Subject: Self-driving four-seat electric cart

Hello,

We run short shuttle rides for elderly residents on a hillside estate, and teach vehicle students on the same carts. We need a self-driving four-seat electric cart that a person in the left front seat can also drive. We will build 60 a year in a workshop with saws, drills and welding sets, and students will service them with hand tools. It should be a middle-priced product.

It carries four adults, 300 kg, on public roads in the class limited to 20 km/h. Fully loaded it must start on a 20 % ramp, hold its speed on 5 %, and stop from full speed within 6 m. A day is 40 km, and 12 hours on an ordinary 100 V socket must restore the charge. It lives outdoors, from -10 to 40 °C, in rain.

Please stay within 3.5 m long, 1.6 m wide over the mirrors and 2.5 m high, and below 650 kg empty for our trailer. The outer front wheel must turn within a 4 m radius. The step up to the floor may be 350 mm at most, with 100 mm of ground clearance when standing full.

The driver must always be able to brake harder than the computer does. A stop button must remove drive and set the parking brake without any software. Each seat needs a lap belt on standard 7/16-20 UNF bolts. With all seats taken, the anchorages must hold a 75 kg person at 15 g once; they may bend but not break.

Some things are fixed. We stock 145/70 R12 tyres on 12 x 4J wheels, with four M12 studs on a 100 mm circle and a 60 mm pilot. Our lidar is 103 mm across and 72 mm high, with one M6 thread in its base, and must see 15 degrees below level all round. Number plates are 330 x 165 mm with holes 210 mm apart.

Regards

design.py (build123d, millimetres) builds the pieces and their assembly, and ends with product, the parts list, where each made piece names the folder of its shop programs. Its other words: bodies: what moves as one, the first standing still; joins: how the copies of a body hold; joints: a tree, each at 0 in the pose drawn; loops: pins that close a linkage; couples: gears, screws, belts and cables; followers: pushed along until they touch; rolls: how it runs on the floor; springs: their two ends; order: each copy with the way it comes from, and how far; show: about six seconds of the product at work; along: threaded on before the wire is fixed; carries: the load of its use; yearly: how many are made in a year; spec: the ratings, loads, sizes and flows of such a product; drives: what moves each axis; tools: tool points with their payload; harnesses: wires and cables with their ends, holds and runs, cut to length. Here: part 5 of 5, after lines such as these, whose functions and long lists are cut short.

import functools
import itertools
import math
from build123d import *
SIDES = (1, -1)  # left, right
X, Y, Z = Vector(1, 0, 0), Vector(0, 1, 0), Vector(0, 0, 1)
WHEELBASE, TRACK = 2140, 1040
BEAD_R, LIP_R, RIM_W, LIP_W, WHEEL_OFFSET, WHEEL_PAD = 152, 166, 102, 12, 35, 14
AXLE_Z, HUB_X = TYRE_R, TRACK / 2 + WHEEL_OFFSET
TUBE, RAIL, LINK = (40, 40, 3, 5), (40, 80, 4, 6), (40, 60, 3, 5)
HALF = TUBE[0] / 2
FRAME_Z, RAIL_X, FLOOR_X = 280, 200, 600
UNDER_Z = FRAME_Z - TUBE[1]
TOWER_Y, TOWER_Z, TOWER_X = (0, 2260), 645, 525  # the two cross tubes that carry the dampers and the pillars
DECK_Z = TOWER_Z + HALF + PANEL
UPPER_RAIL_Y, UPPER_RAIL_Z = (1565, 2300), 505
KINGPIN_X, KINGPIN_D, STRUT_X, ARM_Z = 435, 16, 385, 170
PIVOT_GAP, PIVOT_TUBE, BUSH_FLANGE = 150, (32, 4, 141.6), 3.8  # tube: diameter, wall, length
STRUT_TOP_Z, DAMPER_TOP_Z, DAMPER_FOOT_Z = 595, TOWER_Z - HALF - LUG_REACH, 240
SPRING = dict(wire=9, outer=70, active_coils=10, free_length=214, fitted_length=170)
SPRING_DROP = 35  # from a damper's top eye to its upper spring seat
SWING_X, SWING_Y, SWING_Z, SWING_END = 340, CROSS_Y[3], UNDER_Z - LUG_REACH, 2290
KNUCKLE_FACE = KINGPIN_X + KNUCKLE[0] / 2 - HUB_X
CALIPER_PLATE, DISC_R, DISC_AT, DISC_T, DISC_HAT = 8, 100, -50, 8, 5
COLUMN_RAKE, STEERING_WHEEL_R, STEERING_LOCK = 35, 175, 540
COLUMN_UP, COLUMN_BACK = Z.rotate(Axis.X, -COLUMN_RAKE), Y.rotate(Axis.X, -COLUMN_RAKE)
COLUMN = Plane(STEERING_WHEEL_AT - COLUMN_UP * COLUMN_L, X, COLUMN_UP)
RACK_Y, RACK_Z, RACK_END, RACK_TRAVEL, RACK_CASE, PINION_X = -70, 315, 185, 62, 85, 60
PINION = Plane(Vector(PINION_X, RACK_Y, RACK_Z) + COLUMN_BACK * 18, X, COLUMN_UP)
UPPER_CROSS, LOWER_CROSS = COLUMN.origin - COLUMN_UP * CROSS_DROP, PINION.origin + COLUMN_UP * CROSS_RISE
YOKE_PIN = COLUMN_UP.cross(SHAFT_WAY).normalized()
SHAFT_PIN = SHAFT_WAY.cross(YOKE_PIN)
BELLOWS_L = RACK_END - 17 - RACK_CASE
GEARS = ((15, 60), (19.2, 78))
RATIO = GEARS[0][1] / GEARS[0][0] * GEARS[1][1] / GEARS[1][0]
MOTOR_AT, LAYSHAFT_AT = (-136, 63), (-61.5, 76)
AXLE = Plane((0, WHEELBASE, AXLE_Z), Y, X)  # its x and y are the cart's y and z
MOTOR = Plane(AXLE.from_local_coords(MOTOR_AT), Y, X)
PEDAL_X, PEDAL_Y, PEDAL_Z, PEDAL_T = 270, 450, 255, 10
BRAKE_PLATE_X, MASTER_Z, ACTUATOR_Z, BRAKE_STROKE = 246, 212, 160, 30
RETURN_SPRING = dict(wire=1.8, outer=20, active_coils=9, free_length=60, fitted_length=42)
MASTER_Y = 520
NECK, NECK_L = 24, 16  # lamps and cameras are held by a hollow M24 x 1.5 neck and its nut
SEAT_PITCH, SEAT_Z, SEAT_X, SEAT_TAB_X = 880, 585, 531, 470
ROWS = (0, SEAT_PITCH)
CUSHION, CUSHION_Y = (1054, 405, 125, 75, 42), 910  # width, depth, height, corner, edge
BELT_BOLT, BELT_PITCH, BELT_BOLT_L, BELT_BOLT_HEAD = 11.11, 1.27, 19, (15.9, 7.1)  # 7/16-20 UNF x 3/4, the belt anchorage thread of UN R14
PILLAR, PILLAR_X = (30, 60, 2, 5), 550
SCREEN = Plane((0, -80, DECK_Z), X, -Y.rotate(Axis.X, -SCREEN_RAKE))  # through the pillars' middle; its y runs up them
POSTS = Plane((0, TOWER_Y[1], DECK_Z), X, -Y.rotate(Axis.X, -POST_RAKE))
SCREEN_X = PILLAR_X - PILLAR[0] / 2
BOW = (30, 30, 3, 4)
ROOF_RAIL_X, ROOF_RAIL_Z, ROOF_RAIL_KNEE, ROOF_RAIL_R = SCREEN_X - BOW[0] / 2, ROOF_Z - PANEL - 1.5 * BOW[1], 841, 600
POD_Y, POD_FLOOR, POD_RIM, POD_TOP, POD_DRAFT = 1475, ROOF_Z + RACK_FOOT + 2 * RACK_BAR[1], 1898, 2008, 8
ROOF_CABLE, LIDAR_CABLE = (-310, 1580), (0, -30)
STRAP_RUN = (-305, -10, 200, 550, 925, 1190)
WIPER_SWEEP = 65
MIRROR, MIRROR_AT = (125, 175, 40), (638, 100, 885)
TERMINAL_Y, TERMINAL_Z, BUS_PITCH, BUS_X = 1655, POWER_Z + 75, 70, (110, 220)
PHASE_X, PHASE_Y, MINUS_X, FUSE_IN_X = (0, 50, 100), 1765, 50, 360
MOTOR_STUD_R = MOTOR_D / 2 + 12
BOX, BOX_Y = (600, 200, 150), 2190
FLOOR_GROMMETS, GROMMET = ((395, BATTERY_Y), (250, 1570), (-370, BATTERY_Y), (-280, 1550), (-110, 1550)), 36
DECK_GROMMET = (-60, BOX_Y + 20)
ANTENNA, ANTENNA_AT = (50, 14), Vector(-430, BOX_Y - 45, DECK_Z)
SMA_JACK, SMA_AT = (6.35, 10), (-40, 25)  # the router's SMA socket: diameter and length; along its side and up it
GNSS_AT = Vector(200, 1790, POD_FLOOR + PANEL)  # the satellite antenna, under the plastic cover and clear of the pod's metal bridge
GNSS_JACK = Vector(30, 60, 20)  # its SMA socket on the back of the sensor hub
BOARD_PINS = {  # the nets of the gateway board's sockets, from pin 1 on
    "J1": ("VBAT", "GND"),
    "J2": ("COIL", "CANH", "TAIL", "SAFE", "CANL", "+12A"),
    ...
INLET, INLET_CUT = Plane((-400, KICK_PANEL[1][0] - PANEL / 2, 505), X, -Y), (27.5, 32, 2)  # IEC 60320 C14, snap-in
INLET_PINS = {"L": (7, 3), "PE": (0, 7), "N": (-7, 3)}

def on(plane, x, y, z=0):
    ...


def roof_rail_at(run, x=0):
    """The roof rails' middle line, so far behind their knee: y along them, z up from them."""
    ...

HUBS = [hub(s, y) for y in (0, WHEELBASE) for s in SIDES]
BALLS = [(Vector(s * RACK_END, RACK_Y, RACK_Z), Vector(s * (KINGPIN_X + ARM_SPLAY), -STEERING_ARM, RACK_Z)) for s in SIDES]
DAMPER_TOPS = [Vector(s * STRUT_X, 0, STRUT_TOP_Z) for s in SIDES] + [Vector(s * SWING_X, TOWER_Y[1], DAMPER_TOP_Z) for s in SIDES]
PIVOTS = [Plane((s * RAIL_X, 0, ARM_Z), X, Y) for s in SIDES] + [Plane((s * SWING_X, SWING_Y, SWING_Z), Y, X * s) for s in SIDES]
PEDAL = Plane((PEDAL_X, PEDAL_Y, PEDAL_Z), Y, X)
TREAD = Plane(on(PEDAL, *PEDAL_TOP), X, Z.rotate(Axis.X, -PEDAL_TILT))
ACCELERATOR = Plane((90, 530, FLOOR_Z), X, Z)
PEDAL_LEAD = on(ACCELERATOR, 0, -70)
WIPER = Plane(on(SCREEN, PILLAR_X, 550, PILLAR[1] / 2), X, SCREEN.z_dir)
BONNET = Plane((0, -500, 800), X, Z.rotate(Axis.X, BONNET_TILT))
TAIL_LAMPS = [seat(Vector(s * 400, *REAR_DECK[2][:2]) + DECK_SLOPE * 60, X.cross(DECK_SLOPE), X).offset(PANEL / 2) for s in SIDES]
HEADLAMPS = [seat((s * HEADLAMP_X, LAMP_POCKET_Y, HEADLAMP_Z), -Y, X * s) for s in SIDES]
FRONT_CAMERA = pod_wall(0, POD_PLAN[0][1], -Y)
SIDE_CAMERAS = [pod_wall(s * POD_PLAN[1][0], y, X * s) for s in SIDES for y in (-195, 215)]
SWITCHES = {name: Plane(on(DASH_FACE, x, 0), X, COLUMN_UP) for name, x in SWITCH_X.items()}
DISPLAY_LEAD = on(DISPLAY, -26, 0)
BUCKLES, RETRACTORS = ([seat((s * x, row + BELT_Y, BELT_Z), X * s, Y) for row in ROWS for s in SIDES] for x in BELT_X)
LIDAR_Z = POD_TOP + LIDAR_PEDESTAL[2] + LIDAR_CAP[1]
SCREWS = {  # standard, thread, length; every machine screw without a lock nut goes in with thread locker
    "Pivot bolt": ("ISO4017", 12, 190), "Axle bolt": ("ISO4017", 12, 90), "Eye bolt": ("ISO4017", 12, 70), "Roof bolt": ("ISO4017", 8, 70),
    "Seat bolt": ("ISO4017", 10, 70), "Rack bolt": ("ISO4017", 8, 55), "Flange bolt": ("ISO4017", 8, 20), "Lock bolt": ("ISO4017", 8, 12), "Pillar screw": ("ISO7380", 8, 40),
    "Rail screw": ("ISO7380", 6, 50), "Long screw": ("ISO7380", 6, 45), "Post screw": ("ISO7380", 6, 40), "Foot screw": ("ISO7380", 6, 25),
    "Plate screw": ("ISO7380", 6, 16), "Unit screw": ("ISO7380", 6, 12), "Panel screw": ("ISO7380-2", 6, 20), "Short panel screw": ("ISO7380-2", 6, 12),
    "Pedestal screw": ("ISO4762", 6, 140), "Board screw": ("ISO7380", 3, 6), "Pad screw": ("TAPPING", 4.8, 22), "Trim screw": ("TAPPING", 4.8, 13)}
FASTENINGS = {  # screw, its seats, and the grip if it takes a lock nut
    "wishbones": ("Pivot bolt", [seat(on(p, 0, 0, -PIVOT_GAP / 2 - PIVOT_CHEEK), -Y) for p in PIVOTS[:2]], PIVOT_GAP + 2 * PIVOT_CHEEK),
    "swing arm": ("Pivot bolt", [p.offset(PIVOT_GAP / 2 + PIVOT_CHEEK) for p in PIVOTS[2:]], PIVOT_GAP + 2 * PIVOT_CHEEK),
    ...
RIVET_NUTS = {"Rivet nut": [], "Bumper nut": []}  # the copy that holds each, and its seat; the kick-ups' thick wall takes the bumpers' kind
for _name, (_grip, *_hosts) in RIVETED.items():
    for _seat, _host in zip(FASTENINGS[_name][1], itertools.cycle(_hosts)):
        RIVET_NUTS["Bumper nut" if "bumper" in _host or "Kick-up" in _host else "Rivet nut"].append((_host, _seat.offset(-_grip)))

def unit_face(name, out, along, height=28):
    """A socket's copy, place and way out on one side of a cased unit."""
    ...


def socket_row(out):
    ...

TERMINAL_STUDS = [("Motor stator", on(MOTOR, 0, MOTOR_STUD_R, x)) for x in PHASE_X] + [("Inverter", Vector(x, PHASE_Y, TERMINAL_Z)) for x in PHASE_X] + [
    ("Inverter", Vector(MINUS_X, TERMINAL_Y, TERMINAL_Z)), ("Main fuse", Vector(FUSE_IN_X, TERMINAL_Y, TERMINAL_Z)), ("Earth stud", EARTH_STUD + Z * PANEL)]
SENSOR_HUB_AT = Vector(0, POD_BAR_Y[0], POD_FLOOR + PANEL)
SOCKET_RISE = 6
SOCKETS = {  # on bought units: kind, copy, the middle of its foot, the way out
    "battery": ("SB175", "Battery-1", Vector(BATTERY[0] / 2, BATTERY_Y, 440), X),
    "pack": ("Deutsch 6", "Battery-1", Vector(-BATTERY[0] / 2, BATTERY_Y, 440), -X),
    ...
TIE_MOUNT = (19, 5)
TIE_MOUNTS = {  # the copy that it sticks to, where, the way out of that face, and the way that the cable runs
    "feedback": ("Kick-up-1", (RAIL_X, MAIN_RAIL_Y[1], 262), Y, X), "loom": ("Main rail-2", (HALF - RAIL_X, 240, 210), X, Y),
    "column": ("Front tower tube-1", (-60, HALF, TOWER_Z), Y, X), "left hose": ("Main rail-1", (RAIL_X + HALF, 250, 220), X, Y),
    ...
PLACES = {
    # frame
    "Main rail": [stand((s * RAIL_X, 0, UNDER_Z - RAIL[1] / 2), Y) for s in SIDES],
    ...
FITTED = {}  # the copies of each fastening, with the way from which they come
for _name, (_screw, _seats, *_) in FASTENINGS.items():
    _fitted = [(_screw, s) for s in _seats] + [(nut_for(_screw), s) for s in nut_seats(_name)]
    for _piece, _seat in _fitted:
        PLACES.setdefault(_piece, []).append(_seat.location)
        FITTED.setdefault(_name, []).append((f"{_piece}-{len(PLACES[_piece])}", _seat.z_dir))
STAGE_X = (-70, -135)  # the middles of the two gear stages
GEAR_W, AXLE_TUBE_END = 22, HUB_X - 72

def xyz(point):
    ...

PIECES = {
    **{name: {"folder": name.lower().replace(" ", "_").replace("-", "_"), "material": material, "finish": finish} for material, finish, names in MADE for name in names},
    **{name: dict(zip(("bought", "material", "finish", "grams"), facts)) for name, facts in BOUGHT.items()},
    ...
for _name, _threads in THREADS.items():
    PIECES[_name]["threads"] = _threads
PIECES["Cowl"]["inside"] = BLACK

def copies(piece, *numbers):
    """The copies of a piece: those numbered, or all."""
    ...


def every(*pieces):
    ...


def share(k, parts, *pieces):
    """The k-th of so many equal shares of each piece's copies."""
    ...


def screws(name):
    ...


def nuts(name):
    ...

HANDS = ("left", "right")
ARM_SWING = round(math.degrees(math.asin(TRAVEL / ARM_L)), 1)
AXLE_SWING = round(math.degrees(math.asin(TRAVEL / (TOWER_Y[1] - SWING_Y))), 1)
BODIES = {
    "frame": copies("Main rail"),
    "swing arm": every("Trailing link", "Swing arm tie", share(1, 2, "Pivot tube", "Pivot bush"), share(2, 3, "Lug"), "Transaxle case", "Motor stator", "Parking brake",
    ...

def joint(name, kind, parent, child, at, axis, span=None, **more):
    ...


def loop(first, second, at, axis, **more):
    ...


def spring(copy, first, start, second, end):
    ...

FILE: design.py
JOINTS = [
    joint("steering", "hinge", "frame", "column", COLUMN.origin, COLUMN_UP, [-STEERING_LOCK, STEERING_LOCK]),
    joint("upper cross", "hinge", "column", "upper cross", UPPER_CROSS, YOKE_PIN),
    joint("intermediate shaft", "hinge", "upper cross", "intermediate shaft", UPPER_CROSS, SHAFT_PIN),
    joint("lower cross", "hinge", "intermediate shaft", "lower cross", LOWER_CROSS, SHAFT_PIN),
    joint("pinion", "hinge", "frame", "pinion", PINION.origin, COLUMN_UP),
    joint("rack", "slide", "frame", "rack", (0, RACK_Y, RACK_Z), X, [-RACK_TRAVEL, RACK_TRAVEL]),
    joint("rear suspension", "hinge", "frame", "swing arm", (0, SWING_Y, SWING_Z), X, [-AXLE_SWING, AXLE_SWING]),
    joint("drive axle", "hinge", "swing arm", "differential", on(AXLE, 0, 0, STAGE_X[0]), X),
    joint("layshaft", "hinge", "swing arm", "layshaft", on(AXLE, *LAYSHAFT_AT, STAGE_X[0]), X),
    joint("traction motor", "hinge", "swing arm", "rotor", MOTOR.origin, X),
    joint("brake actuator", "slide", "frame", "actuator rod", (PEDAL_X, PEDAL_Y + 120, ACTUATOR_Z), Y, [0, BRAKE_STROKE]),
    joint("brake pedal", "hinge", "frame", "brake pedal", PEDAL.origin, X, [0, 19]),
    joint("master piston", "slide", "frame", "master piston", (PEDAL_X, MASTER_Y, MASTER_Z), Y, [0, 16]),
    joint("accelerator", "hinge", "frame", "accelerator", on(ACCELERATOR, 0, 0, 22), X, [0, 20], holds_by=every("Accelerator base", "Accelerator treadle")),  # its own spring returns it
    joint("wiper", "hinge", "frame", "wiper", WIPER.origin, -WIPER.z_dir, [0, WIPER_SWEEP], holds_by=every("Wiper motor", "Wiper arm"))]  # its worm gear can't be driven back
LOOPS = [loop("lower cross", "pinion", LOWER_CROSS + YOKE_PIN * ear, YOKE_PIN) for ear in (-19, 19)]
SPRINGS = [spring("Return spring-1", "frame", (PEDAL_X, MASTER_Y, MASTER_Z), "master piston", (PEDAL_X, MASTER_Y - RETURN_SPRING["fitted_length"], MASTER_Z))]
for _k, (_hand, _s) in enumerate(zip(HANDS, SIDES)):
    _arm, _yoke, _strut, _knuckle, _tie, _front, _rear, _damper, _rod = (f"{_hand} {part}" for part in (
        "wishbone", "yoke", "strut rod", "knuckle", "tie rod", "front wheel", "rear wheel", "damper", "damper rod"))
    _front_top, _rear_top = DAMPER_TOPS[_k::2]
    _inner, _outer = BALLS[_k]
    BODIES |= {
        _arm: share(_k, 4, "Pivot tube", "Pivot bush") + share(_k, 2, "Wishbone leg", "Wishbone web", copies("Fork sleeve", 1, 2), screws("yokes"), nuts("yokes")),
        _yoke: share(_k, 2, "Yoke", "Yoke bush", "Strut body", "Kingpin", "Kingpin nut"), _strut: share(_k, 2, "Strut rod"),
        _knuckle: share(_k, 2, "Knuckle", "Kingpin bush", "Steering arm", "Caliper plate", "Spindle", "Caliper", screws("calipers"), "Bearing inner ring", "Bearing spacer",
                        "Spindle washer", "Spindle nut", "Ball stud", "Ball stud nut"),
        _tie: share(_k, 2, "Tie rod"),
        _front: share(_k, 2, "Hub", "Bearing outer ring", "Brake disc", "Wheel stud") + share(_k, 4, "Hub cap", "Wheel", "Tyre", "Wheel nut"),
        _rear: share(_k, 2, "Half shaft") + share(_k + 2, 4, "Hub cap", "Wheel", "Tyre", "Wheel nut"),
        _damper: share(_k, 2, "Damper body"), _rod: share(_k, 2, "Damper rod")}
    JOINTS += [
        joint(f"{_hand} suspension", "hinge", "frame", _arm, PIVOTS[_k].origin, Y * -_s, [-ARM_SWING, ARM_SWING]),
        joint(_yoke, "hinge", _arm, _yoke, (_s * STRUT_X, 0, ARM_Z), Y),
        joint(_strut, "slide", _yoke, _strut, _front_top - Z * 150, Z),
        joint(f"{_hand} kingpin", "hinge", _yoke, _knuckle, (_s * KINGPIN_X, 0, AXLE_Z), Z),
        joint(_tie, "ball", "rack", _tie, _inner, (_outer - _inner).normalized()),
        joint(_front, "hinge", _knuckle, _front, on(HUBS[_k], 0, 0, -WHEEL_OFFSET), X),
        joint(_rear, "hinge", "swing arm", _rear, (_s * SWING_X, WHEELBASE, AXLE_Z), X),
        joint(_damper, "hinge", "swing arm", _damper, (_s * SWING_X, TOWER_Y[1], DAMPER_FOOT_Z), X),
        joint(_rod, "slide", _damper, _rod, _rear_top - Z * 150, Z)]
    LOOPS += [loop(_strut, "frame", _front_top, Y), loop(_rod, "frame", _rear_top, X), loop(_tie, _knuckle, _outer, Z, type="ball")]
    SPRINGS += [spring(f"Coil spring-{number}", lower, top - Z * (SPRING_DROP + SPRING["fitted_length"]), upper, top - Z * SPRING_DROP)
                for number, lower, upper, top in ((_k + 1, _yoke, _strut, _front_top), (_k + 3, _damper, _rod, _rear_top))]
    SPRINGS += [spring(f"Rack bellows-{_k + 1}", "frame", (_s * RACK_CASE, RACK_Y, RACK_Z), "rack", (_s * (RACK_CASE + BELLOWS_L), RACK_Y, RACK_Z))]

COUPLES = [
    {"follows": "rack", "drive": "pinion", "ratio": RACK_TRAVEL / STEERING_LOCK, "between": every("Rack bar", "Steering pinion"), "unit": True},
    *({"follows": f"{hand} rear wheel", "drive": "drive axle", "ratio": 1, "between": [shaft, "Differential-1"], "unit": True} for hand, shaft in zip(HANDS, copies("Half shaft"))),
    {"follows": "layshaft", "drive": "drive axle", "ratio": -GEARS[1][1] / GEARS[1][0], "between": every("Layshaft", "Differential"), "unit": True},
    {"follows": "traction motor", "drive": "layshaft", "ratio": -GEARS[0][1] / GEARS[0][0], "between": every("Input pinion", "Layshaft"), "unit": True}]
FOLLOWERS = [{"joint": "brake pedal", "between": every("Pedal pin", "Actuator rod"), "toward": -1},
             {"joint": "master piston", "between": every("Master piston", "Brake pedal"), "toward": -1}]
DRIVES = [
    {"joint": "drive axle", "by": every("Motor stator", "Motor rotor"), "rated": 200, "peak": 760, "speed": round(3200 * 6 / RATIO), "brake": True},
    {"joint": "steering", "by": every("Steering unit", "Column shaft"), "rated": 25, "peak": 40, "speed": 360},
    {"joint": "brake actuator", "by": every("Brake actuator", "Actuator rod"), "rated": 500, "peak": 500, "speed": 75},
    {"joint": "wiper", "by": every("Wiper motor", "Wiper arm"), "rated": 3, "peak": 6, "speed": 120}]


# ---------------------------------------------------------------- joins

def each(how, first, *others):
    """Every copy of the first with every copy of the others."""
    return [[a, b, how] for a in copies(first) for b in every(*others)]


def dealt(how, first, *others):
    """Every copy of the first with its share of the others."""
    return [[a, b, how] for k, a in enumerate(copies(first)) for b in share(k, len(copies(first)), *others)]


def bench_tubes(k):
    return share(k, 2, "Seat tube", "Belt tube")


JOINS = [
    *each("weld", "Main rail", "Front crossmember", "Seat crossmember", "Crossmember"), *dealt("weld", "Main rail", copies("Front rail", 2, 1), "Kick-up"),
    *each("weld", "Front rail", "Front crossmember", "Rack tube", "Pivot plate", copies("Bumper carrier", 1)), *dealt("weld", "Strut post", copies("Front rail", 2, 1)),
    *each("weld", "Floor bearer", "Front crossmember", copies("Seat crossmember", 1)), *dealt("weld", "Toe post", copies("Front rail", 2, 1)),
    *each("weld", "Pedal cheek", "Front crossmember"), *each("weld", "Earth stud", "Kick tube"),
    *each("weld", "Front tower tube", "Strut post", share(0, 3, "Lug"), "Pillar plate", "Column gusset", "Dash stay"), *each("weld", "Column plate", "Column gusset"),
    *each("weld", "Brake plate", "Front crossmember", copies("Seat crossmember", 1)), *each("weld", copies("Crossmember", 1), "Pivot lug"),
    *dealt("weld", "Upper rail", "Kick-up", copies("Riser", 1, 3, 2, 4), "Tail rail"), *each("weld", "Upper rail", "Kick tube", bench_tubes(1)),
    *dealt("weld", every("Deck tube", "Rear tower tube"), "Riser"), *each("weld", "Rear tower tube", share(1, 3, "Lug"), "Post plate"),
    *each("weld", "Tail tube", "Tail rail", copies("Bumper carrier", 2)), *dealt("weld", every("Kick tube", "Deck tube", "Tail tube"), "Tube cap"),
    *dealt("weld", "Seat leg", "Seat foot"), *dealt("weld", bench_tubes(0), "Seat leg"),
    *each("weld", "Seat web", bench_tubes(0)), *dealt("weld", "Seat web", copies("Seat foot", 1, 3, 2, 4)), *dealt("weld", "Belt tube", "Belt anchor"),
    *dealt("weld", "Seat crossmember", "Seat sleeve"),  # MIG round each sleeve's mouth, dressed flush
    *(join for k in range(2) for join in each("weld", bench_tubes(k), share(k, 2, "Seat side"))),
    *dealt("weld", "Seat side", "Hip rail", every("Front back post", "Rear back post")), *dealt("weld", "Hip rail", every("Front back post", "Rear back post")),
    *dealt("weld", copies("Pivot tube", 1, 2), "Wishbone leg"), *dealt("weld", "Wishbone web", "Wishbone leg"),
    *dealt("weld", "Trailing link", copies("Pivot tube", 3, 4), share(2, 3, "Lug")),
    *each("weld", "Swing arm tie", "Trailing link"), *dealt("weld", "Knuckle", "Steering arm", "Caliper plate"), *dealt("weld", "Caliper plate", "Spindle"),
    *each("weld", "Brake pedal", "Pedal boss", "Pedal plate"), *each("weld", "Roof rail", "Front bow", "Roof bow", "Curtain bar"),
    *dealt("press", "Pivot tube", "Pivot bush"), *dealt("press", "Yoke", "Yoke bush"), *dealt("press", "Knuckle", "Kingpin bush"),
    *dealt("press", "Hub", "Bearing outer ring", "Wheel stud"), *dealt("press", every("Hub", "Half shaft"), "Hub cap"),
    *each("press", "Brake pedal", "Pedal pin"), *each("press", "Steering wheel", "Horn pad"), *each("press", "Board plate", "Standoff"),
    *dealt("press", every("Hip rail", "Front back post", "Rear back post", "Rear back post"), "Post plug"),
    *dealt("press", copies("Main rail") * 2, "Rail plug"), *dealt("press", "Trailing link", "Link plug"),
    *dealt("press", "Clinch nut", copies("Box tray") * 4 + copies("Pod bridge") * 3), *each("snap", "Charge inlet", "Kick panel"),
    *(join for name, held in RIVET_NUTS.items() for join in dealt("crimp", name, [host for host, _ in held])),
    *each("glue", "Floor", "Floor mat"), *each("glue", "Pedal plate", "Pedal rubber"), *each("glue", "Cowl", "Bonnet"), *dealt("glue", "Sill", "Sill cap"),
    *(join for pad_name in ("Cushion", "Front backrest", "Rear backrest") for join in dealt("glue", f"{pad_name} board", f"{pad_name} foam", f"{pad_name} cover")),
    *each("glue", every("Lower pane", "Upper pane"), "Side channel", "Middle bar"), *dealt("glue", every("Lower pane", "Upper pane"), "Edge channel"),
    *dealt("glue", every("Wiper pillar", "Pillar"), "Side channel"), *dealt("glue", "Headlamp", "Headlamp lens"),
    *dealt("glue", "Tie mount", [copy for copy, *_ in TIE_MOUNTS.values()]), *each("glue", "Antenna", "Rear deck"), *each("glue", "GNSS antenna", "Pod tray"),
    *dealt("sew", "Quarter pane", "Quarter binding", "Quarter flap"), *dealt("sew", "Quarter flap", "Curtain cord"),
    *dealt("tie", "Curtain strap", [copy for copy in every("Left curtain", "Right curtain") for _ in STRAP_RUN]), *each("tie", "Rear strap", "Rear curtain"),
    *dealt("tie", "Curtain strap", [copy for copy in copies("Roof rail") for _ in STRAP_RUN]), *each("tie", "Rear strap", "Curtain bar")]


# ---------------------------------------------------------------- order of assembly

def put(way, *pieces, travel=100):
    """One step for each piece: its copies come from the same side."""
    return [{"put": copies(piece), "from": xyz(way), "travel": travel} for piece in pieces]


def put_each(piece, ways=None, sign=1, travel=100):
    """The copies of a piece, each from its own side: along its own z, if no other is given."""
    steps = {}
    for copy, way in zip(copies(piece), ways or [Plane(PLACES[name][int(k) - 1]).z_dir * sign for name, k in (c.rsplit("-", 1) for c in copies(piece))]):
        steps.setdefault(tuple(xyz(way)), []).append(copy)
    return [step for way, together in steps.items() for step in put(way, together, travel=travel)]


ROUND_A_CORNER = {copy: moves for together, *moves in (
    (share(0, 2, screws("seat feet")), Y * -80), (share(1, 2, screws("seat feet")), Y * 80), (screws("box cover"), Z * 50), (screws("seat tabs"), Y * -250),
    (screws("kick panel"), Y * -200), (screws("front pads"), Y * 150), (nuts("arch trims")[1::3], Z * -120, Y * 150, Z * -500),
    (nuts("pedal"), Y * -35, X * 22, Z * -200)) for copy in together}


def fasten(*names):
    """The screws of each fastening one by one, then their nuts."""
    steps = []
    for name in names:
        for copy, way in FITTED[name]:
            travel = 25 if copy in nuts(name) else SCREWS[FASTENINGS[name][0]][2] + 2
            steps += lead([copy], way * travel, *ROUND_A_CORNER[copy]) if copy in ROUND_A_CORNER else put(way, [copy], travel=travel)
    return steps


def lead(together, *moves):
    """A step whose way in turns corners; the moves go from its place outward."""
    return [{"put": together, "path": [xyz(move) for move in moves]}]


def bench(name, steps):
    return [{"group": name, "steps": steps}]


def group(name, steps, way, travel=100):
    """Built on the bench, then fitted as one."""
    return bench(name, steps) + put(way, [f"@{name}"], travel=travel)


def coil_over(k, kind, number, way):
    return group(f"{HANDS[k]} {kind.lower()}", put(Z, share(k, 2, f"{kind} body"), copies("Coil spring", number), share(k, 2, f"{kind} rod"), travel=220), way)


def bushes(k):
    return put_each(share(k, 4, "Pivot bush"), travel=40) + put_each(share(k, 4, "Pivot sleeve"), travel=PIVOT_GAP + 5)


def rivet_nuts(*pieces):
    """Sets the rivet nuts that these pieces hold."""
    return put_each([copy for name, held in RIVET_NUTS.items() for copy, (host, _) in zip(copies(name), held) if host in every(*pieces)], travel=20)


def front_corner(k):
    out = X * SIDES[k]

    def mine(*pieces):
        return [share(k, 2, piece) for piece in pieces]
    inner, outer = zip(*mine("Bearing inner ring", "Bearing outer ring"))
    wishbone = [*put(Z, share(k, 4, "Pivot tube")), *put(Z, *mine("Wishbone web")), *put_each(*mine("Wishbone leg"), (Y, -Y)), *bushes(k)]
    knuckle = [*put(out, *mine("Knuckle", "Caliper plate", "Spindle")), *put(-Y, *mine("Steering arm")), *put_each(*mine("Kingpin bush"))]
    wheel_hub = [*put(-out, *mine("Hub", "Wheel stud"), inner), *put(out, *mine("Bearing spacer"), outer)]
    strut = [*put(Y, *mine("Yoke", "Yoke bush", copies("Fork sleeve", 1, 2))),
             *group(f"{HANDS[k]} knuckle", knuckle, out), *put(Z, *mine("Kingpin"), travel=170), *put(-Z, *mine("Kingpin nut")),
             *put(Z, *mine("Strut body"), share(k, 4, "Coil spring"), *mine("Strut rod"), travel=220), *group(f"{HANDS[k]} hub", wheel_hub, out),
             *put(out, *mine("Spindle washer", "Spindle nut", "Brake disc")), *put(Y, *mine("Caliper")), *put(-out, *mine(screws("calipers")))]
    return group(f"{HANDS[k]} wishbone", wishbone, -Z) + group(f"{HANDS[k]} strut", strut, out)


def upholstered(name, k, way, fittings=()):
    layers = put(way, *(copies(f"{name} {layer}", k) for layer in ("board", "foam", "cover")), travel=130)
    return bench(f"{name.lower()} {k}", [*layers, *fittings]) + lead([f"@{name.lower()} {k}"], way * 30, Z * 400)


def anchored(copy, k, *moves):
    """A buckle or a belt, and the k-th belt bolt."""
    return lead(copy, *moves) + put_each(copies("Belt bolt", k + 1), travel=BELT_BOLT_L + 2)


def belts(row, hook_screws):
    """A bench's hooks, then its belts, which are lowered onto them."""
    steps = put(Y, share(row, 2, "Belt hook"), travel=30) + fasten(hook_screws)
    for k, copy in enumerate(share(row, 2, "Seat belt", "Right seat belt")):
        steps += anchored([copy], len(BUCKLES) + 2 * row + k, Y * 3, Z * 110, Y * 120)
    return steps


OUTWARD = (X, -X)
FRAME_STEPS = [
    *put(Z, "Front crossmember"), *put(-Z, "Main rail"), *put(Z, "Seat crossmember", "Seat sleeve", "Crossmember", "Front rail", "Rack tube", "Floor bearer", "Brake plate", "Pedal cheek"),
    *put(Z, "Toe post", "Strut post", "Front tower tube"),
    *put(-Z, "Pivot plate"), *put(Y, "Column gusset", "Dash stay"), *put(COLUMN_UP, "Column plate"),
    *put(Z, "Kick-up", "Upper rail", "Riser", "Deck tube", "Rear tower tube", bench_tubes(1)), *put(Y, share(1, 2, "Belt anchor"), travel=30),
    *put(-Y, "Kick tube"), *put(Y, "Tail rail", "Tail tube"),
    *put_each("Bumper carrier"), *put_each("Tube cap"), *put(-Z, copies("Lug")[:8], "Pivot lug"), *put_each("Pillar plate", OUTWARD), *put_each("Post plate", OUTWARD),
    *put_each(copies("Seat side", 3, 4), OUTWARD), *put_each("Rear back post", OUTWARD), *put(-Y, copies("Hip rail", 3, 4)), *put(Z, "Earth stud", travel=30),
    *rivet_nuts("Front rail", "Front crossmember", "Seat crossmember", "Crossmember", "Toe post", "Front tower tube", "Rear tower tube", "Kick tube", "Deck tube", "Kick-up",
                "Upper rail", copies("Seat tube", 2))]
TRANSAXLE_PARTS = every("Transaxle case", "Differential", "Layshaft", "Input pinion", "Half shaft")
RACK_PARTS = every("Rack housing", "Rack bar", "Steering pinion", "Rack bellows", "Tie rod", "Ball stud")
CHASSIS_STEPS = [
    *put_each(copies("Tie mount")[:-1], travel=30),
    *(step for guard, out in zip(copies("Splash guard"), OUTWARD) for step in lead([guard], out * 5, Z * -450)), *fasten("splash guards"),
    *group("rear axle", [*put(Z, "Swing arm tie"), *put_each("Trailing link", OUTWARD), *put_each(copies("Pivot tube", 3, 4)), *put(Z, share(2, 3, "Lug")), *bushes(2), *bushes(3),
                         *put_each("Link plug"), *put_each("Axle sleeve"), *put(Z, TRANSAXLE_PARTS), *fasten("axle"),
                         *put(X, every("Motor stator", "Motor rotor", "Parking brake")), *fasten("motor")], -Z),
    # Beside the main rails, the swing arm's nuts are held against their lugs and the bolts are run into them
    *put_each(nuts("swing arm"), travel=15), *put_each(screws("swing arm"), travel=SCREWS["Pivot bolt"][2] + 2),
    *(step for k in range(2) for step in coil_over(k, "Damper", k + 3, Y)), *fasten("dampers"),
    *front_corner(0), *front_corner(1), *fasten("wishbones", "yokes", "struts"),
    *put_each("Rail plug", travel=12), *put(Z, RACK_PARTS), *put(-Z, "Rack sleeve", travel=40), *fasten("rack"), *put(-Z, "Ball stud nut"),
    *lead(every("Joint yoke", "Joint cross", "Intermediate shaft"), COLUMN_UP * 18.5, COLUMN_BACK * 120, X * -120, Y * 200),
    *put(Z, "Toe board", travel=600), *fasten("toe board", "toe posts"), *put(COLUMN_UP, every("Steering unit", "Column shaft")), *fasten("column", "joint yokes"),
    *bench("master cylinder", put(-Y, "Master cylinder", "Return spring", "Master piston")), *lead(["@master cylinder"], X * 4, Z * -200), *fasten("master cylinder"),
    *put(Z, "Floor", "Filler plug", copies("Grommet")[:len(FLOOR_GROMMETS)]),
    *group("brake pedal", [*put(X, "Brake pedal", "Pedal boss", copies("Fork sleeve", 3)), *put(TREAD.z_dir, "Pedal plate", "Pedal rubber")], Z, 150), *fasten("pedal"),
    *put(-Z, every("Brake actuator", "Actuator rod")), *fasten("actuator"), *put(X, "Pedal pin"),
    *put(Z, "Sill", "Floor mat", every("Accelerator base", "Accelerator treadle")), *fasten("sills", "accelerator"), *put_each("Sill cap", OUTWARD[:1] * 2 + OUTWARD[1:] * 2),
    *put(-Z, "Guide sensor"), *put(Z, "Horn"), *fasten("guide sensor", "horn")]
POWER_UNITS = ("Charger", "Converter", "Inverter", "Contactor", "Main fuse")
ELECTRIC_STEPS = [
    *bench("power plate", [*put(Z, "Power plate", *POWER_UNITS), *fasten(*POWER_UNITS), *put(Z, "Bus bar"), *fasten("bus bars")]),
    *lead(["@power plate"], Z * 20, Y * -400), *fasten("power plate"), *put(Z, "Battery"), *fasten("battery"), *put(Z, "Terminal nut", travel=20),
    *group("front seat frame", [*put(Z, copies("Seat side", 1)), *put(-X, bench_tubes(0), copies("Seat side", 2)), *put(Y, share(0, 2, "Belt anchor")),
                                *put(-Z, "Seat leg", "Seat web", "Seat foot"),
                                *put_each("Front back post", OUTWARD), *put(-Y, share(0, 2, "Hip rail")), *rivet_nuts("Seat leg", copies("Seat tube", 1)),
                                *put_each(copies("Post plug", 1, 2, 5, 6))], Z, 300),
    *fasten("seat feet"), *(step for k in range(len(BUCKLES)) for step in anchored(copies("Belt buckles", k + 1), k, Z * 100)),
    *group("gateway", [*put(Y, "Board plate", "Standoff", "Gateway board"), *fasten("board"), *put(Y, "Board hood")], Y), *fasten("board plate"),
    *bench("rear deck", [*put(Z, "Rear deck", copies("Grommet")[-3:-2], copies("Tie mount")[-1:]), *put_each("Tail lamp"), *put_each(copies("Neck nut", 3, 4), sign=-1)]),
    *lead(["@rear deck"], Z * 45, Y * 25, Z * 300), *fasten("deck"), *belts(1, "rear hooks"),
    *group("box tray", [*put(Z, "Box tray"), *put_each(copies("Clinch nut")[:4], travel=20)], Z), *put(Z, "Antenna", "Computer", "Router"), *fasten("Computer", "Router")]
BODY_STEPS = [
    *put_each(every("Wiper pillar", "Pillar"), OUTWARD), *put_each("Roof post", OUTWARD), *put_each("Pillar sleeve", travel=30), *fasten("pillars", "posts"),
    *bench("bonnet", [*put(Z, "Bonnet"), *(step for k in range(2) for step in put(-Y, share(k, 2, "Headlamp", "Headlamp lens"))), *put(Y, copies("Neck nut", 1, 2))]),
    *group("nose", [*put(Z, "Cowl"), *put(BONNET.z_dir, ["@bonnet"])], -Y, 500), *fasten("cowl"),
    *(step for name, out in (("Front bumper", -Y), ("Rear bumper", Y)) for step in group(name.lower(), [*put(Z, name), *rivet_nuts(name)], out)),
    *put_each("Number plate"), *fasten("front bumper", "rear bumper", "number plates"),
    *group("dash", [*put(Z, "Dash"), *put(COLUMN_UP, *SWITCHES), *put(-COLUMN_UP, "Switch nut")], COLUMN_UP, 350), *fasten("dash"), *put(Z, "Display"), *fasten("display"),
    *put(Z, "Table leg"), *fasten("table legs"), *put(Z, "Table", travel=20), *fasten("table"), *put(COLUMN_UP, "Steering wheel", "Steering wheel nut", "Horn pad"),
    *(step for cover, way in zip(copies("Pedestal cover"), (Y * -170, Y * 230)) for step in lead([cover], way, Z * 20, X * 1200)),
    *fasten("pedestal"), *put(X, "Flare"), *fasten("flare"),
    *put_each(every("Left fender", "Right fender"), OUTWARD), *fasten("fenders"), *put_each("Arch trim", OUTWARD), *fasten("arch trims"),
    *group("roof frame", [*put(Z, "Curtain bar"), *put_each("Roof rail", OUTWARD), *put(Z, "Front bow", "Roof bow"), *rivet_nuts("Front bow", "Roof bow"),
                          *put(-X, "Rail sleeve", travel=30)], Z, 300), *fasten("roof frame"),
    *group("windshield", [*put(SCREEN.y_dir, copies("Edge channel", 1), "Lower pane", "Middle bar", "Upper pane", copies("Edge channel", 2)),
                          *put_each("Side channel", OUTWARD)], SCREEN.z_dir),
    *put(SCREEN.z_dir, every("Wiper motor", "Wiper arm")), *fasten("wiper"),
    *put(-Z, "Monitor hanger", "Inside mirror"), *fasten("monitor hangers", "inside mirror"), *put(Y, "Monitor"), *fasten("monitor"),
    *(step for k, out in enumerate(OUTWARD) for step in group(
        f"{HANDS[k]} quarter curtain", put(out, *(share(k, 2, piece) for piece in ("Quarter pane", "Quarter binding", "Quarter flap", "Curtain cord"))), out)),
    *fasten("quarter curtains"), *put(X, every("Left mirror", copies("Indicator", 1))), *put(-X, every("Right mirror", copies("Indicator", 2))), *fasten("mirrors")]
ROOF_STEPS = [
    *put(Z, "Roof", copies("Grommet")[-2:-1], "Rack foot", "Roof rack rail", "Pod bar", "Pod tray", copies("Grommet")[-1:], "Sensor hub", "GNSS antenna"),
    *fasten("roof", "rack rails", "pod bars", "sensor hub"), *group("pod bridge", [*put(Z, "Pod bridge"), *put(-Z, copies("Clinch nut")[4:], travel=20)], Z), *fasten("pod"),
    *group("pod cover", [*put(Z, "Pod cover"), *put_each(every("Front camera", "Side camera")), *put_each(copies("Neck nut")[4:], sign=-1)], Z, 200), *put(Z, "Lidar pedestal"),
    *group("lidar", [*put(Z, "Lidar cap", every("Lidar", "Lidar window")), *fasten("lidar")], Z), *fasten("lidar cap"), *put(Z, "Box cover", travel=160), *fasten("box cover")]
TRIM_STEPS = [
    *(step for k in range(2) for step in upholstered("Cushion", k + 1, Z, put(-Z, share(k, 2, "Seat tab"), share(k, 2, screws("cushions"))))), *fasten("seat tabs"),
    *bench("kick panel", put(-Y, "Kick panel", "Charge inlet")), *lead(["@kick panel"], Y * -200, Z * 20, X * 1200), *fasten("kick panel"),
    *put_each(copies("Post plug", 3, 4, 7, 8, 9, 10), travel=15), *put(Z, "Grab rail", travel=200), *belts(0, "grab rail"),
    *put(Z, "Backrest bar", travel=200), *fasten("front bar", "rear bar"),
    *upholstered("Front backrest", 1, -Y), *upholstered("Front backrest", 2, -Y), *upholstered("Rear backrest", 1, -Y), *fasten("front pads", "rear pad"),
    {"put": every("Curtain strap", "Rear strap"), "in_place": "tied"}, {"put": every("Left curtain", "Right curtain", "Rear curtain"), "in_place": "wound"},
    *(step for k, h in enumerate(HUBS) for step in put(h.z_dir, share(k, 4, "Wheel", "Tyre"), travel=250)), *put_each("Wheel nut"), *put_each("Hub cap")]


# ---------------------------------------------------------------- wiring
# 100 V mains, 8 A, only while charging: inlet with its 10 A fuse, charger. The earth wire goes to the frame's stud first.
# 51 V traction, 100 A, 350 A peak: battery, main fuse 150 A, contactor, inverter, three phase leads to the motor.
#   The inverter reads the encoder and the brake's pressure switch, and holds the spring brake off through the feedback lead.
# 51 V auxiliary, two outlets of the battery fused at 15 A: the charger and the 12 V converter, which the key switch wakes.
#   The pack's CAN pair loops through the charger to the vehicle's bus, where both report; the cart does not drive while the charger has mains.
# 12 V, 60 A, from the converter's fused outlets through the main loom: steering servo 30 A, brake actuator 10 A, computer 10 A, router 7.5 A, gateway board 10 A.
#   Servo and actuator carry their own drivers and position sensors, and take their orders over CAN.
# 12 V from the gateway board: lamps, horn and wiper behind 7.5 A; tail lamps, display, guide sensor and the contactor's coil behind 3 A; 5 V for the accelerator.
#   The stop button breaks the feed of the coil and of the inverter's enable input, which cuts traction and lets the spring brake fall in; its second contact tells the board to halt the steering.
#   Horn, indicators and wiper are called by the computer or from the touch display, in place of a column stalk and a contact under the horn pad
# 48 V over Ethernet from the router: monitor and sensor hub, and from the hub the lidar and five cameras. The hub feeds the satellite antenna through its coaxial lead.

def plug(name):
    kind, copy, at, out = SOCKETS[name]
    return {"on": copy, "by": kind, "at": xyz(at + out * SOCKET_RISE), "out": xyz(out), "row": xyz(socket_row(out)), "keyed": f"labelled {name}"}


def plugs(*names):
    return {name: {"board": "Gateway board-1", "ref": name} if name in BOARD_PINS else plug(name) for name in names}


def end(copy, by, at, out, **more):
    return {"on": copy, "by": by, "at": xyz(at), "out": xyz(out), **more}


def ring(copy, at, out):
    return end(copy, "ring M8", at, out, row=xyz(Z))


def tie(copy, at, along):
    return {"tie": copy, "at": xyz(at), "along": xyz(along)}


def mount(name, d):
    """A tie through that mount, round a bundle so thick."""
    _, at, out, along = TIE_MOUNTS[name]
    return tie(f"Tie mount-{list(TIE_MOUNTS).index(name) + 1}", Vector(at) + out * (TIE_MOUNT[1] + d / 2 + 0.2), along)


def tape(copy, at, along):
    return {"by": "tape", "on": copy, "at": xyz(at), "along": xyz(along)}


def breakout(at, along):
    return {"at": xyz(at), "along": xyz(along)}


def rail_ties(copy, x, z, stations, letter="r"):
    return {f"{letter}{k + 1}": tie(copy, (x, y, z), Y) for k, y in enumerate(stations)}


def via(*stops, cover=None):
    way = [stop if isinstance(stop, (str, int)) else xyz(stop) for stop in stops]
    return {"via": way, "cover": cover} if cover else way


def can_bus(*nodes):
    """The twisted pair from node to node; a node is a plug with its high and its low pin."""
    return [[name, f"{a[0]}.{a[k]}", f"{b[0]}.{b[k]}", f"AWG22 {colour}", 0.1] for a, b in zip(nodes, nodes[1:]) for k, name, colour in ((1, "CANH", "yellow"), (2, "CANL", "green"))]


def board_wires(ref, unit, pins, size, amps):
    """From these pins of a socket on the board to the unit's pins in turn."""
    colours = {"+12V": "red", "+12A": "red", "SAFE": "orange", "+5V": "violet", "GND": "black", "CANH": "yellow", "CANL": "green"}
    return [[name, f"{ref}.{pin}", f"{unit}.{k + 1}", f"{size} {colours.get(name, 'white')}", amps] for k, pin in enumerate(pins) for name in [BOARD_PINS[ref][pin - 1]]]


def supply_pair(name, source, first, unit, size, amps, back="GND"):
    return [[name, f"{source}.{first}", f"{unit}.1", f"{size} red", amps], [back, f"{source}.{first + 1}", f"{unit}.2", f"{size} black", amps]]


def ethernet(start, finish):
    return {"kind": "Cat6", "d": 5, "from": start, "to": finish, "amps": 0.5}


def harness(name, after, ends, holds, runs, wires=(), cables=()):
    return {"name": name, "after": after, "ends": ends, "holds": holds, "runs": runs, "wires": list(wires), "cables": list(cables)}


def through(grommet, *heights, aside=0):
    return [(grommet[0] + aside, grommet[1], z) for z in heights]


def neck_end(copy, place, by="Deutsch 2"):
    return end(copy, by, on(place, 0, 0, -NECK_L), -place.z_dir)


def brake_line(name, port, wheel, holds, *stops):
    return harness(f"{name} brake line", "Horn-1", {"port": end("Master cylinder-1", "fitting", *port), "wheel": wheel}, holds, [via("port", *stops, "wheel")],
                   cables=[{"kind": "braided PTFE hose 6x3", "d": 6, "from": "port", "to": "wheel"}])


def rear_brake_way(k):
    s = SIDES[k]
    return (((PEDAL_X, MASTER_Y + 120, MASTER_Z + s * 8), Y), end("Transaxle case-1", "fitting", (s * (AXLE_TUBE_END - 4), WHEELBASE - 55, AXLE_Z + 20), X * -s),
            {"over": mount(f"{HANDS[k]} line", 6), **rail_ties("Main rail-1", RAIL_IN - 4, RAIL_Z + s * 7, (1200 + s * 15, 1620 + s * 15)),
             "arm": tie("Swing arm tie-1", (s * 240, 2000 - HALF - 4, SWING_Z), X)})

RAIL_IN, RAIL_OUT, RAIL_Z = RAIL_X - HALF, RAIL_X + HALF, UNDER_Z - RAIL[1] / 2
POST_IN, ROOF_IN = SCREEN_X - 5, SCREEN_X - BOW[0] - 5
CAMERAS = list(zip(every("Front camera", "Side camera"), (FRONT_CAMERA, *SIDE_CAMERAS)))
HARNESSES = [
    harness("Battery leads", "Battery-1",
            {**plugs("battery"), "plus": ring("Main fuse-1", (FUSE_IN_X, TERMINAL_Y, TERMINAL_Z), -Y), "minus": ring("Inverter-1", (MINUS_X, TERMINAL_Y, TERMINAL_Z), -Y)},
            rail_ties("Main rail-1", RAIL_OUT + 11, RAIL_Z + 20, (1150, 1420)),
            [via("battery", 520, *through(FLOOR_GROMMETS[0], 380, 270), (330, 1000, 215), "r1", 272, "r2"),
             via("r2", 410, *through(FLOOR_GROMMETS[1], 265, 320, aside=6), (320, 1580, 385), "plus"),
             via("r2", 515, *through(FLOOR_GROMMETS[1], 265, 320, aside=-6), (200, 1570, 385), (100, 1570, 380), "minus")],
            [["B+", "battery.1", "plus.1", "35 mm2 silicone red", 100], ["B-", "battery.2", "minus.1", "35 mm2 silicone black", 100]]),
    *(harness(f"Phase {phase}", "Battery-1",
              {"inverter": ring("Inverter-1", (x, PHASE_Y, TERMINAL_Z), Y), "motor": ring("Motor stator-1", on(MOTOR, 0, MOTOR_STUD_R, x), -Y)}, {},
              [via("inverter", 250, (x, 1880, 440), "motor")], [[phase, "inverter.1", "motor.1", "25 mm2 silicone orange", 100]]) for phase, x in zip("UVW", PHASE_X)),
    harness("Feedback lead", "Battery-1", plugs("feedback", "encoder"), {"t": mount("feedback", 5.5)},
            [via("feedback", 305, (0, 1880, 290), "t", 270, (330, 1930, 280), "encoder", cover="braid")],
            [[name, f"feedback.{k + 1}", f"encoder.{k + 1}", f"AWG22 flex {colour}", amps] for k, (name, colour, amps) in enumerate((
                ("ENC+", "red", 0.1), ("ENC-", "black", 0.1), ("ENC_A", "white", 0.1), ("ENC_B", "blue", 0.1), ("BRAKE+", "orange", 0.5), ("BRAKE-", "brown", 0.5)))]),
    harness("Auxiliary leads", "Battery-1", plugs("pack", "charger", "feed"), rail_ties("Main rail-2", -RAIL_OUT - 5, RAIL_Z, (1150, 1420)),
            [via("pack", 510, *through(FLOOR_GROMMETS[2], 390, 265), (-310, 1010, 220), "r1", 272, "r2", cover="braid"),
             via("r2", 290, *through(FLOOR_GROMMETS[3], 260, 305, aside=-5), "charger", cover="braid"), via("r2", 310, *through(FLOOR_GROMMETS[3], 260, 305, aside=5), "feed")],
            [*supply_pair("CHARGE", "pack", 1, "charger", "AWG14", 12, "B-"), *supply_pair("AUX", "pack", 3, "feed", "AWG14", 12, "B-"), *can_bus(("pack", 5, 6), ("charger", 3, 4))]),
    harness("Main loom", "Router-1",
            {**plugs("J1", "J2", "J5", "outlets", "heavy", "status", "inverter", "coil", "assist", "steering", "actuator", "guide", "computer", "router", "brake"),
             "pedal": end("Accelerator base-1", "Deutsch 4", PEDAL_LEAD, -Z), **{f"tail{k + 1}": neck_end(f"Tail lamp-{k + 1}", p) for k, p in enumerate(TAIL_LAMPS)}},
            {"board": breakout((-300, 120, 650), X), "column": mount("column", 9),
             "p1": tie("Strut post-2", (-RAIL_X, HALF + 7, 540), Z), "p2": tie("Strut post-2", (-RAIL_X, HALF + 7, 380), Z),
             **rail_ties("Main rail-2", 7 - RAIL_IN, RAIL_Z + 10, (560, 900, 1180, 1440)), "r0": mount("loom", 12), "across": mount("actuator", 6.5),
             "plate": breakout((-110, 1590, 385), Y), **rail_ties("Upper rail-2", 5 - RAIL_IN, UPPER_RAIL_Z, (1760, 2060), "u"),
             "box": breakout((*DECK_GROMMET, DECK_Z + 20), Z), **{f"t{k + 1}": mount(f"tail {k + 1}", 4.5) for k in range(2)}},
            [via("J1", 120, "board"), via("J2", 150, "board"), via("J5", 85, "board"), via("column", 280, (30, 130, 690), "assist"), via("column", 260, (30, 110, 700), "steering"),
             via("board", 195, "p1", 162, "p2", 305, (-165, 110, 290), "r0", 322, "r1", 342, "r2", 282, "r3", 262, "r4", 295, *through(FLOOR_GROMMETS[4], 265, 335), "plate", 245, "u1", 302, "u2",
                 310, (*DECK_GROMMET, 620), "box", cover="tape"),
             via("p1", 230, "column", cover="tape"), via("p2", 395, (-150, 0, 430), (-130, -160, 380), "guide", cover="tape"), via("r1", 350, (40, 470, 215), "pedal", cover="tape"),
             via("r2", 440, "across", 200, (300, 850, 200), "actuator", cover="tape"), via("across", 385, (300, 850, 238), (345, 790, 220), (350, 660, 212), "brake", cover="tape"),
             via("plate", 125, (-170, 1575, 365), "outlets"), via("plate", 105, (-138, 1575, 360), "heavy"), via("plate", 125, (-55, 1570, 365), "inverter"),
             via("plate", 240, (-170, 1580, 402), (-265, 1572, 375), "status", cover="tape"),
             via("plate", 380, (0, 1560, 320), (170, 1570, 320), "coil"), via("box", 65, "computer"), via("box", 205, (-90, 2200, 790), "router"),
             via("u2", 235, "t2", 270, (-380, 2225, 612), "tail2", cover="sleeve"), via("u2", 480, (-130, 2170, 560), (100, 2228, 600), "t1", 270, (380, 2225, 612), "tail1", cover="sleeve")],
            [*supply_pair("VBAT", "outlets", 1, "J1", "AWG16", 8), *supply_pair("ACTUATOR", "outlets", 3, "actuator", "AWG16", 8),
             *supply_pair("COMPUTER", "outlets", 5, "computer", "AWG16", 7.5), *supply_pair("ROUTER", "outlets", 7, "router", "AWG16", 5),
             *supply_pair("STEERING", "heavy", 1, "assist", "AWG10", 19), ["WAKE", "J5.7", "outlets.9", "AWG22 blue", 0.01], ["WAKE_BACK", "J5.14", "outlets.10", "AWG22 grey", 0.01],
             ["BRAKING", "inverter.3", "brake.1", "AWG22 brown", 0.01], ["BRAKING_BACK", "inverter.4", "brake.2", "AWG22 grey", 0.01],
             ["SAFE", "coil.1", "inverter.5", "AWG22 orange", 0.01], ["GND", "outlets.12", "inverter.6", "AWG22 black", 0.01],
             *can_bus(("J2", 2, 5), ("status", 1, 2), ("inverter", 1, 2), ("computer", 3, 4)), *can_bus(("J5", 3, 10), ("steering", 1, 2)), *can_bus(("J5", 4, 11), ("actuator", 3, 4)),
             *board_wires("J5", "guide", (6, 13, 5, 12), "AWG22", 0.2), *board_wires("J5", "pedal", (2, 1, 9), "AWG22", 0.02), *board_wires("J2", "coil", (4, 1), "AWG18", 0.9),
             *board_wires("J2", "tail1", (6, 3), "AWG22", 0.35), *board_wires("J2", "tail2", (6, 3), "AWG22", 0.35)]),
    harness("Dash loom", "@gateway",
            {**plugs("J3"), **{short: end(f"{name}-1", "screw", on(p, 0, 0, -42), -COLUMN_UP, pitch=4) for short, (name, p) in zip(("stop", "key", "way", "lights"), SWITCHES.items())}},
            {"fan": breakout((-190, 130, 690), X)},
            [via("J3", 116, "fan", cover="tape"), via("fan", 390, (60, 170, 650), "stop", cover="tape"), via("fan", 275, (-50, 170, 655), "key", cover="tape"),
             via("fan", 220, (-100, 170, 660), "way"), via("fan", 175, (-145, 170, 660), "lights")],
            [*board_wires("J3", "stop", (1, 2, 3, 11), "AWG18", 0.9), *board_wires("J3", "key", (4, 12, 8, 16), "AWG22", 0.01), *board_wires("J3", "way", (5, 13, 6), "AWG22", 0.01),
             *board_wires("J3", "lights", (7, 15), "AWG22", 0.01)]),
    harness("Display lead", "@gateway", {**plugs("J6"), "display": end("Display-1", "lead", DISPLAY_LEAD, -Z)}, {},
            [via("J6", 490, (-240, 110, 745), (70, 100, 740), "display", cover="tape")], board_wires("J6", "display", (1, 3, 2, 4), "AWG22", 0.5)),
    harness("Lamp loom", "Right mirror-1",
            {**plugs("J4"), "horn": end("Horn-1", "spade 6.3", (-RAIL_X, -192, FRAME_Z + 78), Y, pitch=12), "wiper": end("Wiper motor-1", "lead", on(WIPER, 8, -28.4, 16), -WIPER.y_dir),
             **{f"head{k + 1}": neck_end(f"Headlamp-{k + 1}", p) for k, p in enumerate(HEADLAMPS)},
             **{f"turn{k + 1}": end(f"Indicator-{k + 1}", "lead", (s * MIRROR_AT[0], MIRROR_AT[1] - 40, 695), -Y) for k, s in enumerate(SIDES)}},
            {**{f"t{k + 1}": mount(f"lamp {k + 1}", d) for k, d in enumerate((5, 6, 6, 4.5, 8))},
             **{f"w{k + 1}": tape("Wiper pillar-1", on(SCREEN, PILLAR_X, v, PILLAR[1] / 2 + 2.5), SCREEN.y_dir) for k, v in enumerate((60, 420))},
             **{f"m{k + 1}": tie(f"{hand.title()} mirror-1", (s * 620, 4, 684), (s * 0.18, 0.94, -0.3)) for k, (hand, s) in enumerate(zip(HANDS, SIDES))}},
            [via("J4", 180, (-250, 70, 620), "t5", cover="tape"), via("t5", 236, (-272, -38, 622), "t4", cover="tape"), via("t5", 288, (-228, -38, 622), "t3", 282, "t2", 172, "t1", cover="tape"),
             via("t2", 200, "head1"), via("t5", 215, "head2"), via("t5", 360, (-210, -100, 480), "horn"),
             via("t1", 345, (510, -140, 600), (545, -143, 612), (545, -119, 665), "w1", 362, "w2", 110, "wiper", cover="sleeve"),
             via("t1", 470, (510, -142, 595), (558, -144, 610), (560, -119, 667), "m1", 65, "turn1", cover="sleeve"),
             via("t4", 465, (-510, -142, 595), (-558, -144, 610), (-560, -119, 667), "m2", 65, "turn2", cover="sleeve")],
            [wire for k, (unit, amps) in enumerate((("head1", 1.5), ("head2", 1.5), ("turn1", 0.25), ("turn2", 0.25), ("horn", 1.5), ("wiper", 1.5)))
             for wire in board_wires("J4", unit, (k + 7, k + 1), "AWG20", amps)]),
    harness("Mains leads", "Battery-1",
            {"inlet": end("Charge inlet-1", "spade 6.3", on(INLET, 0, 3, -24), Y, pins={pin: xyz(on(INLET, *at, -24)) for pin, at in INLET_PINS.items()}),
             "earth": ring("Earth stud-1", TERMINAL_STUDS[-1][1], Y), "charger": end("Charger-1", "lead", *unit_face("Charger", -Y, -80, 55)[1:])},
            {"fork": breakout(on(INLET, 0, 3, -95), Y)},
            [via("inlet", 62, "fork"), via("fork", 170, (-430, 1690, 490), "earth"), via("fork", 290, (-410, 1690, 440), (-440, 1590, 390), "charger", cover="sleeve")],
            [["L", "inlet.L", "charger.1", "1.5 mm2 brown", 8], ["N", "inlet.N", "charger.2", "1.5 mm2 blue", 8],
             ["PE", "inlet.PE", "earth.1", "1.5 mm2 green-yellow"], ["PE", "earth.1", "charger.3", "1.5 mm2 green-yellow"]]),
    harness("Patch cable", "Router-1", plugs("lan", "port1"), {}, [via("lan", 185, (-100, BOX_Y - 42, 790), "port1")], cables=[ethernet("lan", "port1")]),
    harness("Antenna lead", "Router-1",
            {"jack": end("Router-1", "SMA", unit_face("Router", -X, *SMA_AT)[1] - X * SMA_JACK[1], -X), "antenna": end("Antenna-1", "lead", ANTENNA_AT + (ANTENNA[0] / 2, 0, 5), X)}, {},
            [via("jack", 192, "antenna")], cables=[{"kind": "coax RG174", "d": 2.8, "from": "jack", "to": "antenna"}]),
    harness("Roof cables", "Pod bridge-1", plugs("port2", "port3", "uplink", "monitor"),
            {"deck": mount("deck", 10), **{f"p{k + 1}": tie("Roof post-2", on(POSTS, -POST_IN, v), POSTS.y_dir) for k, v in enumerate((140, 570, 1000))},
             **rail_ties("Roof rail-2", -ROOF_IN, ROOF_RAIL_Z, (2090, 1700, 1300, 950)), "slope": tie("Roof rail-2", roof_rail_at(-220, -ROOF_IN - 2).origin, roof_rail_at(-220).y_dir)},
            [via("port2", 170, "deck"), via("port3", 170, "deck"), via("deck", 250, "p1", 432, "p2", 432, "p3", 216, (-492, 2170, 1750), "r1", 392, "r2", 402, "r3", 352, "r4", 340, "slope", 390, (-440, 410, 1600), "monitor"),
             via("r2", 960, (-400, 1590, 1770), *through(ROOF_CABLE, 1810, 1900), (-230, 1400, 1920), (-110, 1170, 1905), "uplink")],
            cables=[ethernet("port2", "uplink"), ethernet("port3", "monitor")]),
    *(harness(f"Camera cable {k + 1}", "Pod bridge-1", {**plugs(f"cam{k}"), "camera": neck_end(*CAMERAS[k], "lead")}, {},
              [via(f"cam{k}", length, *((x, y, POD_RIM + 30) for x, y in way), "camera")], cables=[ethernet(f"cam{k}", "camera")])
      for k, (length, *way) in enumerate(((170, (30, 1140)), (430, (110, 1160)), (760, (130, 1140), (230, 1600)), (430, (-110, 1160)), (760, (-130, 1140), (-230, 1640))))),
    harness("Lidar cable", "Pod bridge-1", {**plugs("scan"), "lidar": end("Lidar-1", "lead", (LIDAR_CABLE[0], POD_Y + LIDAR_CABLE[1], LIDAR_Z), -Z)}, {},
            [via("scan", 280, (0, POD_Y - 20, POD_TOP - 40), "lidar")], cables=[ethernet("scan", "lidar")]),
    harness("GNSS lead", "GNSS antenna-1",
            {"jack": end("Sensor hub-1", "SMA", SENSOR_HUB_AT + GNSS_JACK + Y * SMA_JACK[1], Y), "antenna": end("GNSS antenna-1", "lead", GNSS_AT + (-ANTENNA[0] / 2, 0, 5), -X)},
            {f"t{k + 1}": tape("Pod tray-1", (GNSS_JACK.X, y, GNSS_AT.Z + 1.6), Y) for k, y in enumerate((1490, 1640))},
            [via("jack", 124, "t1", 152, "t2", 238, "antenna")], cables=[{"kind": "coax RG174", "d": 2.8, "from": "jack", "to": "antenna"}]),
    brake_line("Left front", ((PEDAL_X + 18, MASTER_Y + 20, MASTER_Z), X), end("Caliper-1", "fitting", on(HUBS[0], 110, 0, KNUCKLE_FACE + CALIPER_PLATE), -X),
               {"r1": mount("left hose", 6)}, 360, (335, 480, 212), "r1", 370, (300, 120, 290)),
    brake_line("Right front", ((PEDAL_X + 18, MASTER_Y + 45, MASTER_Z), X), end("Caliper-2", "fitting", on(HUBS[1], 110, 0, KNUCKLE_FACE + CALIPER_PLATE), X),
               {f"r{k + 1}": mount(f"hose {k + 1}", 6) for k in range(2)},
               445, (350, 500, 212), (320, 320, 225), "r1", 402, "r2", 410, (-290, 180, 310)),
    brake_line("Left rear", *rear_brake_way(0), 350, (272, 850, 223), "over", 320, "r1", 422, "r2", 465, (100, 1880, 190), "arm", 315, (295, 1972, 215), (370, 2040, 265)),
    brake_line("Right rear", *rear_brake_way(1), 390, (272, 850, 207), "over", 245, "r1", 422, "r2", 635, (20, 1880, 190), "arm", 315, (-295, 1972, 215), (-370, 2040, 265))]

product = {
    "name": "Self-driving four-seat electric cart",
    "yearly": 60,
    "pieces": PIECES, "bodies": BODIES, "joins": JOINS, "joints": JOINTS, "loops": LOOPS, "couples": COUPLES, "followers": FOLLOWERS, "springs": SPRINGS, "drives": DRIVES,
    "rolls": {"along": [0, -1, 0], "wheels": [[f"{hand} {axle} wheel", f"Tyre-{2 * j + k + 1}"] for j, axle in enumerate(("front", "rear")) for k, hand in enumerate(HANDS)],
              "driven_by": "left rear wheel"},
    "order": FRAME_STEPS + CHASSIS_STEPS + ELECTRIC_STEPS + BODY_STEPS + ROOF_STEPS + TRIM_STEPS,
    "harnesses": HARNESSES,
    "tools": [{"on": f"Cushion board-{k + 1}", "at": [0, row + CUSHION_Y, SEAT_Z + CUSHION[2]], "payload_kg": 150} for k, row in enumerate(ROWS)],
    "carries": [{"on": [copy], "newtons": 1500} for copy in copies("Cushion board")],
    "show": [{"light": True, "seconds": 0.4},
             {"move": {"drive axle": 200, "wiper": WIPER_SWEEP}, "seconds": 1.4},
             {"move": {"drive axle": 340, "steering": 420, "wiper": 0}, "seconds": 1.4},
             {"move": {"drive axle": 470, "steering": -300, "left suspension": 4, "right suspension": 4, "rear suspension": 1}, "seconds": 2},
             {"move": {"drive axle": 540, "steering": 0, "left suspension": 0, "right suspension": 0, "rear suspension": 0, "brake actuator": BRAKE_STROKE}, "seconds": 1.2}],
    "spec": {"grams": 506000, "volts": 51.2},
}
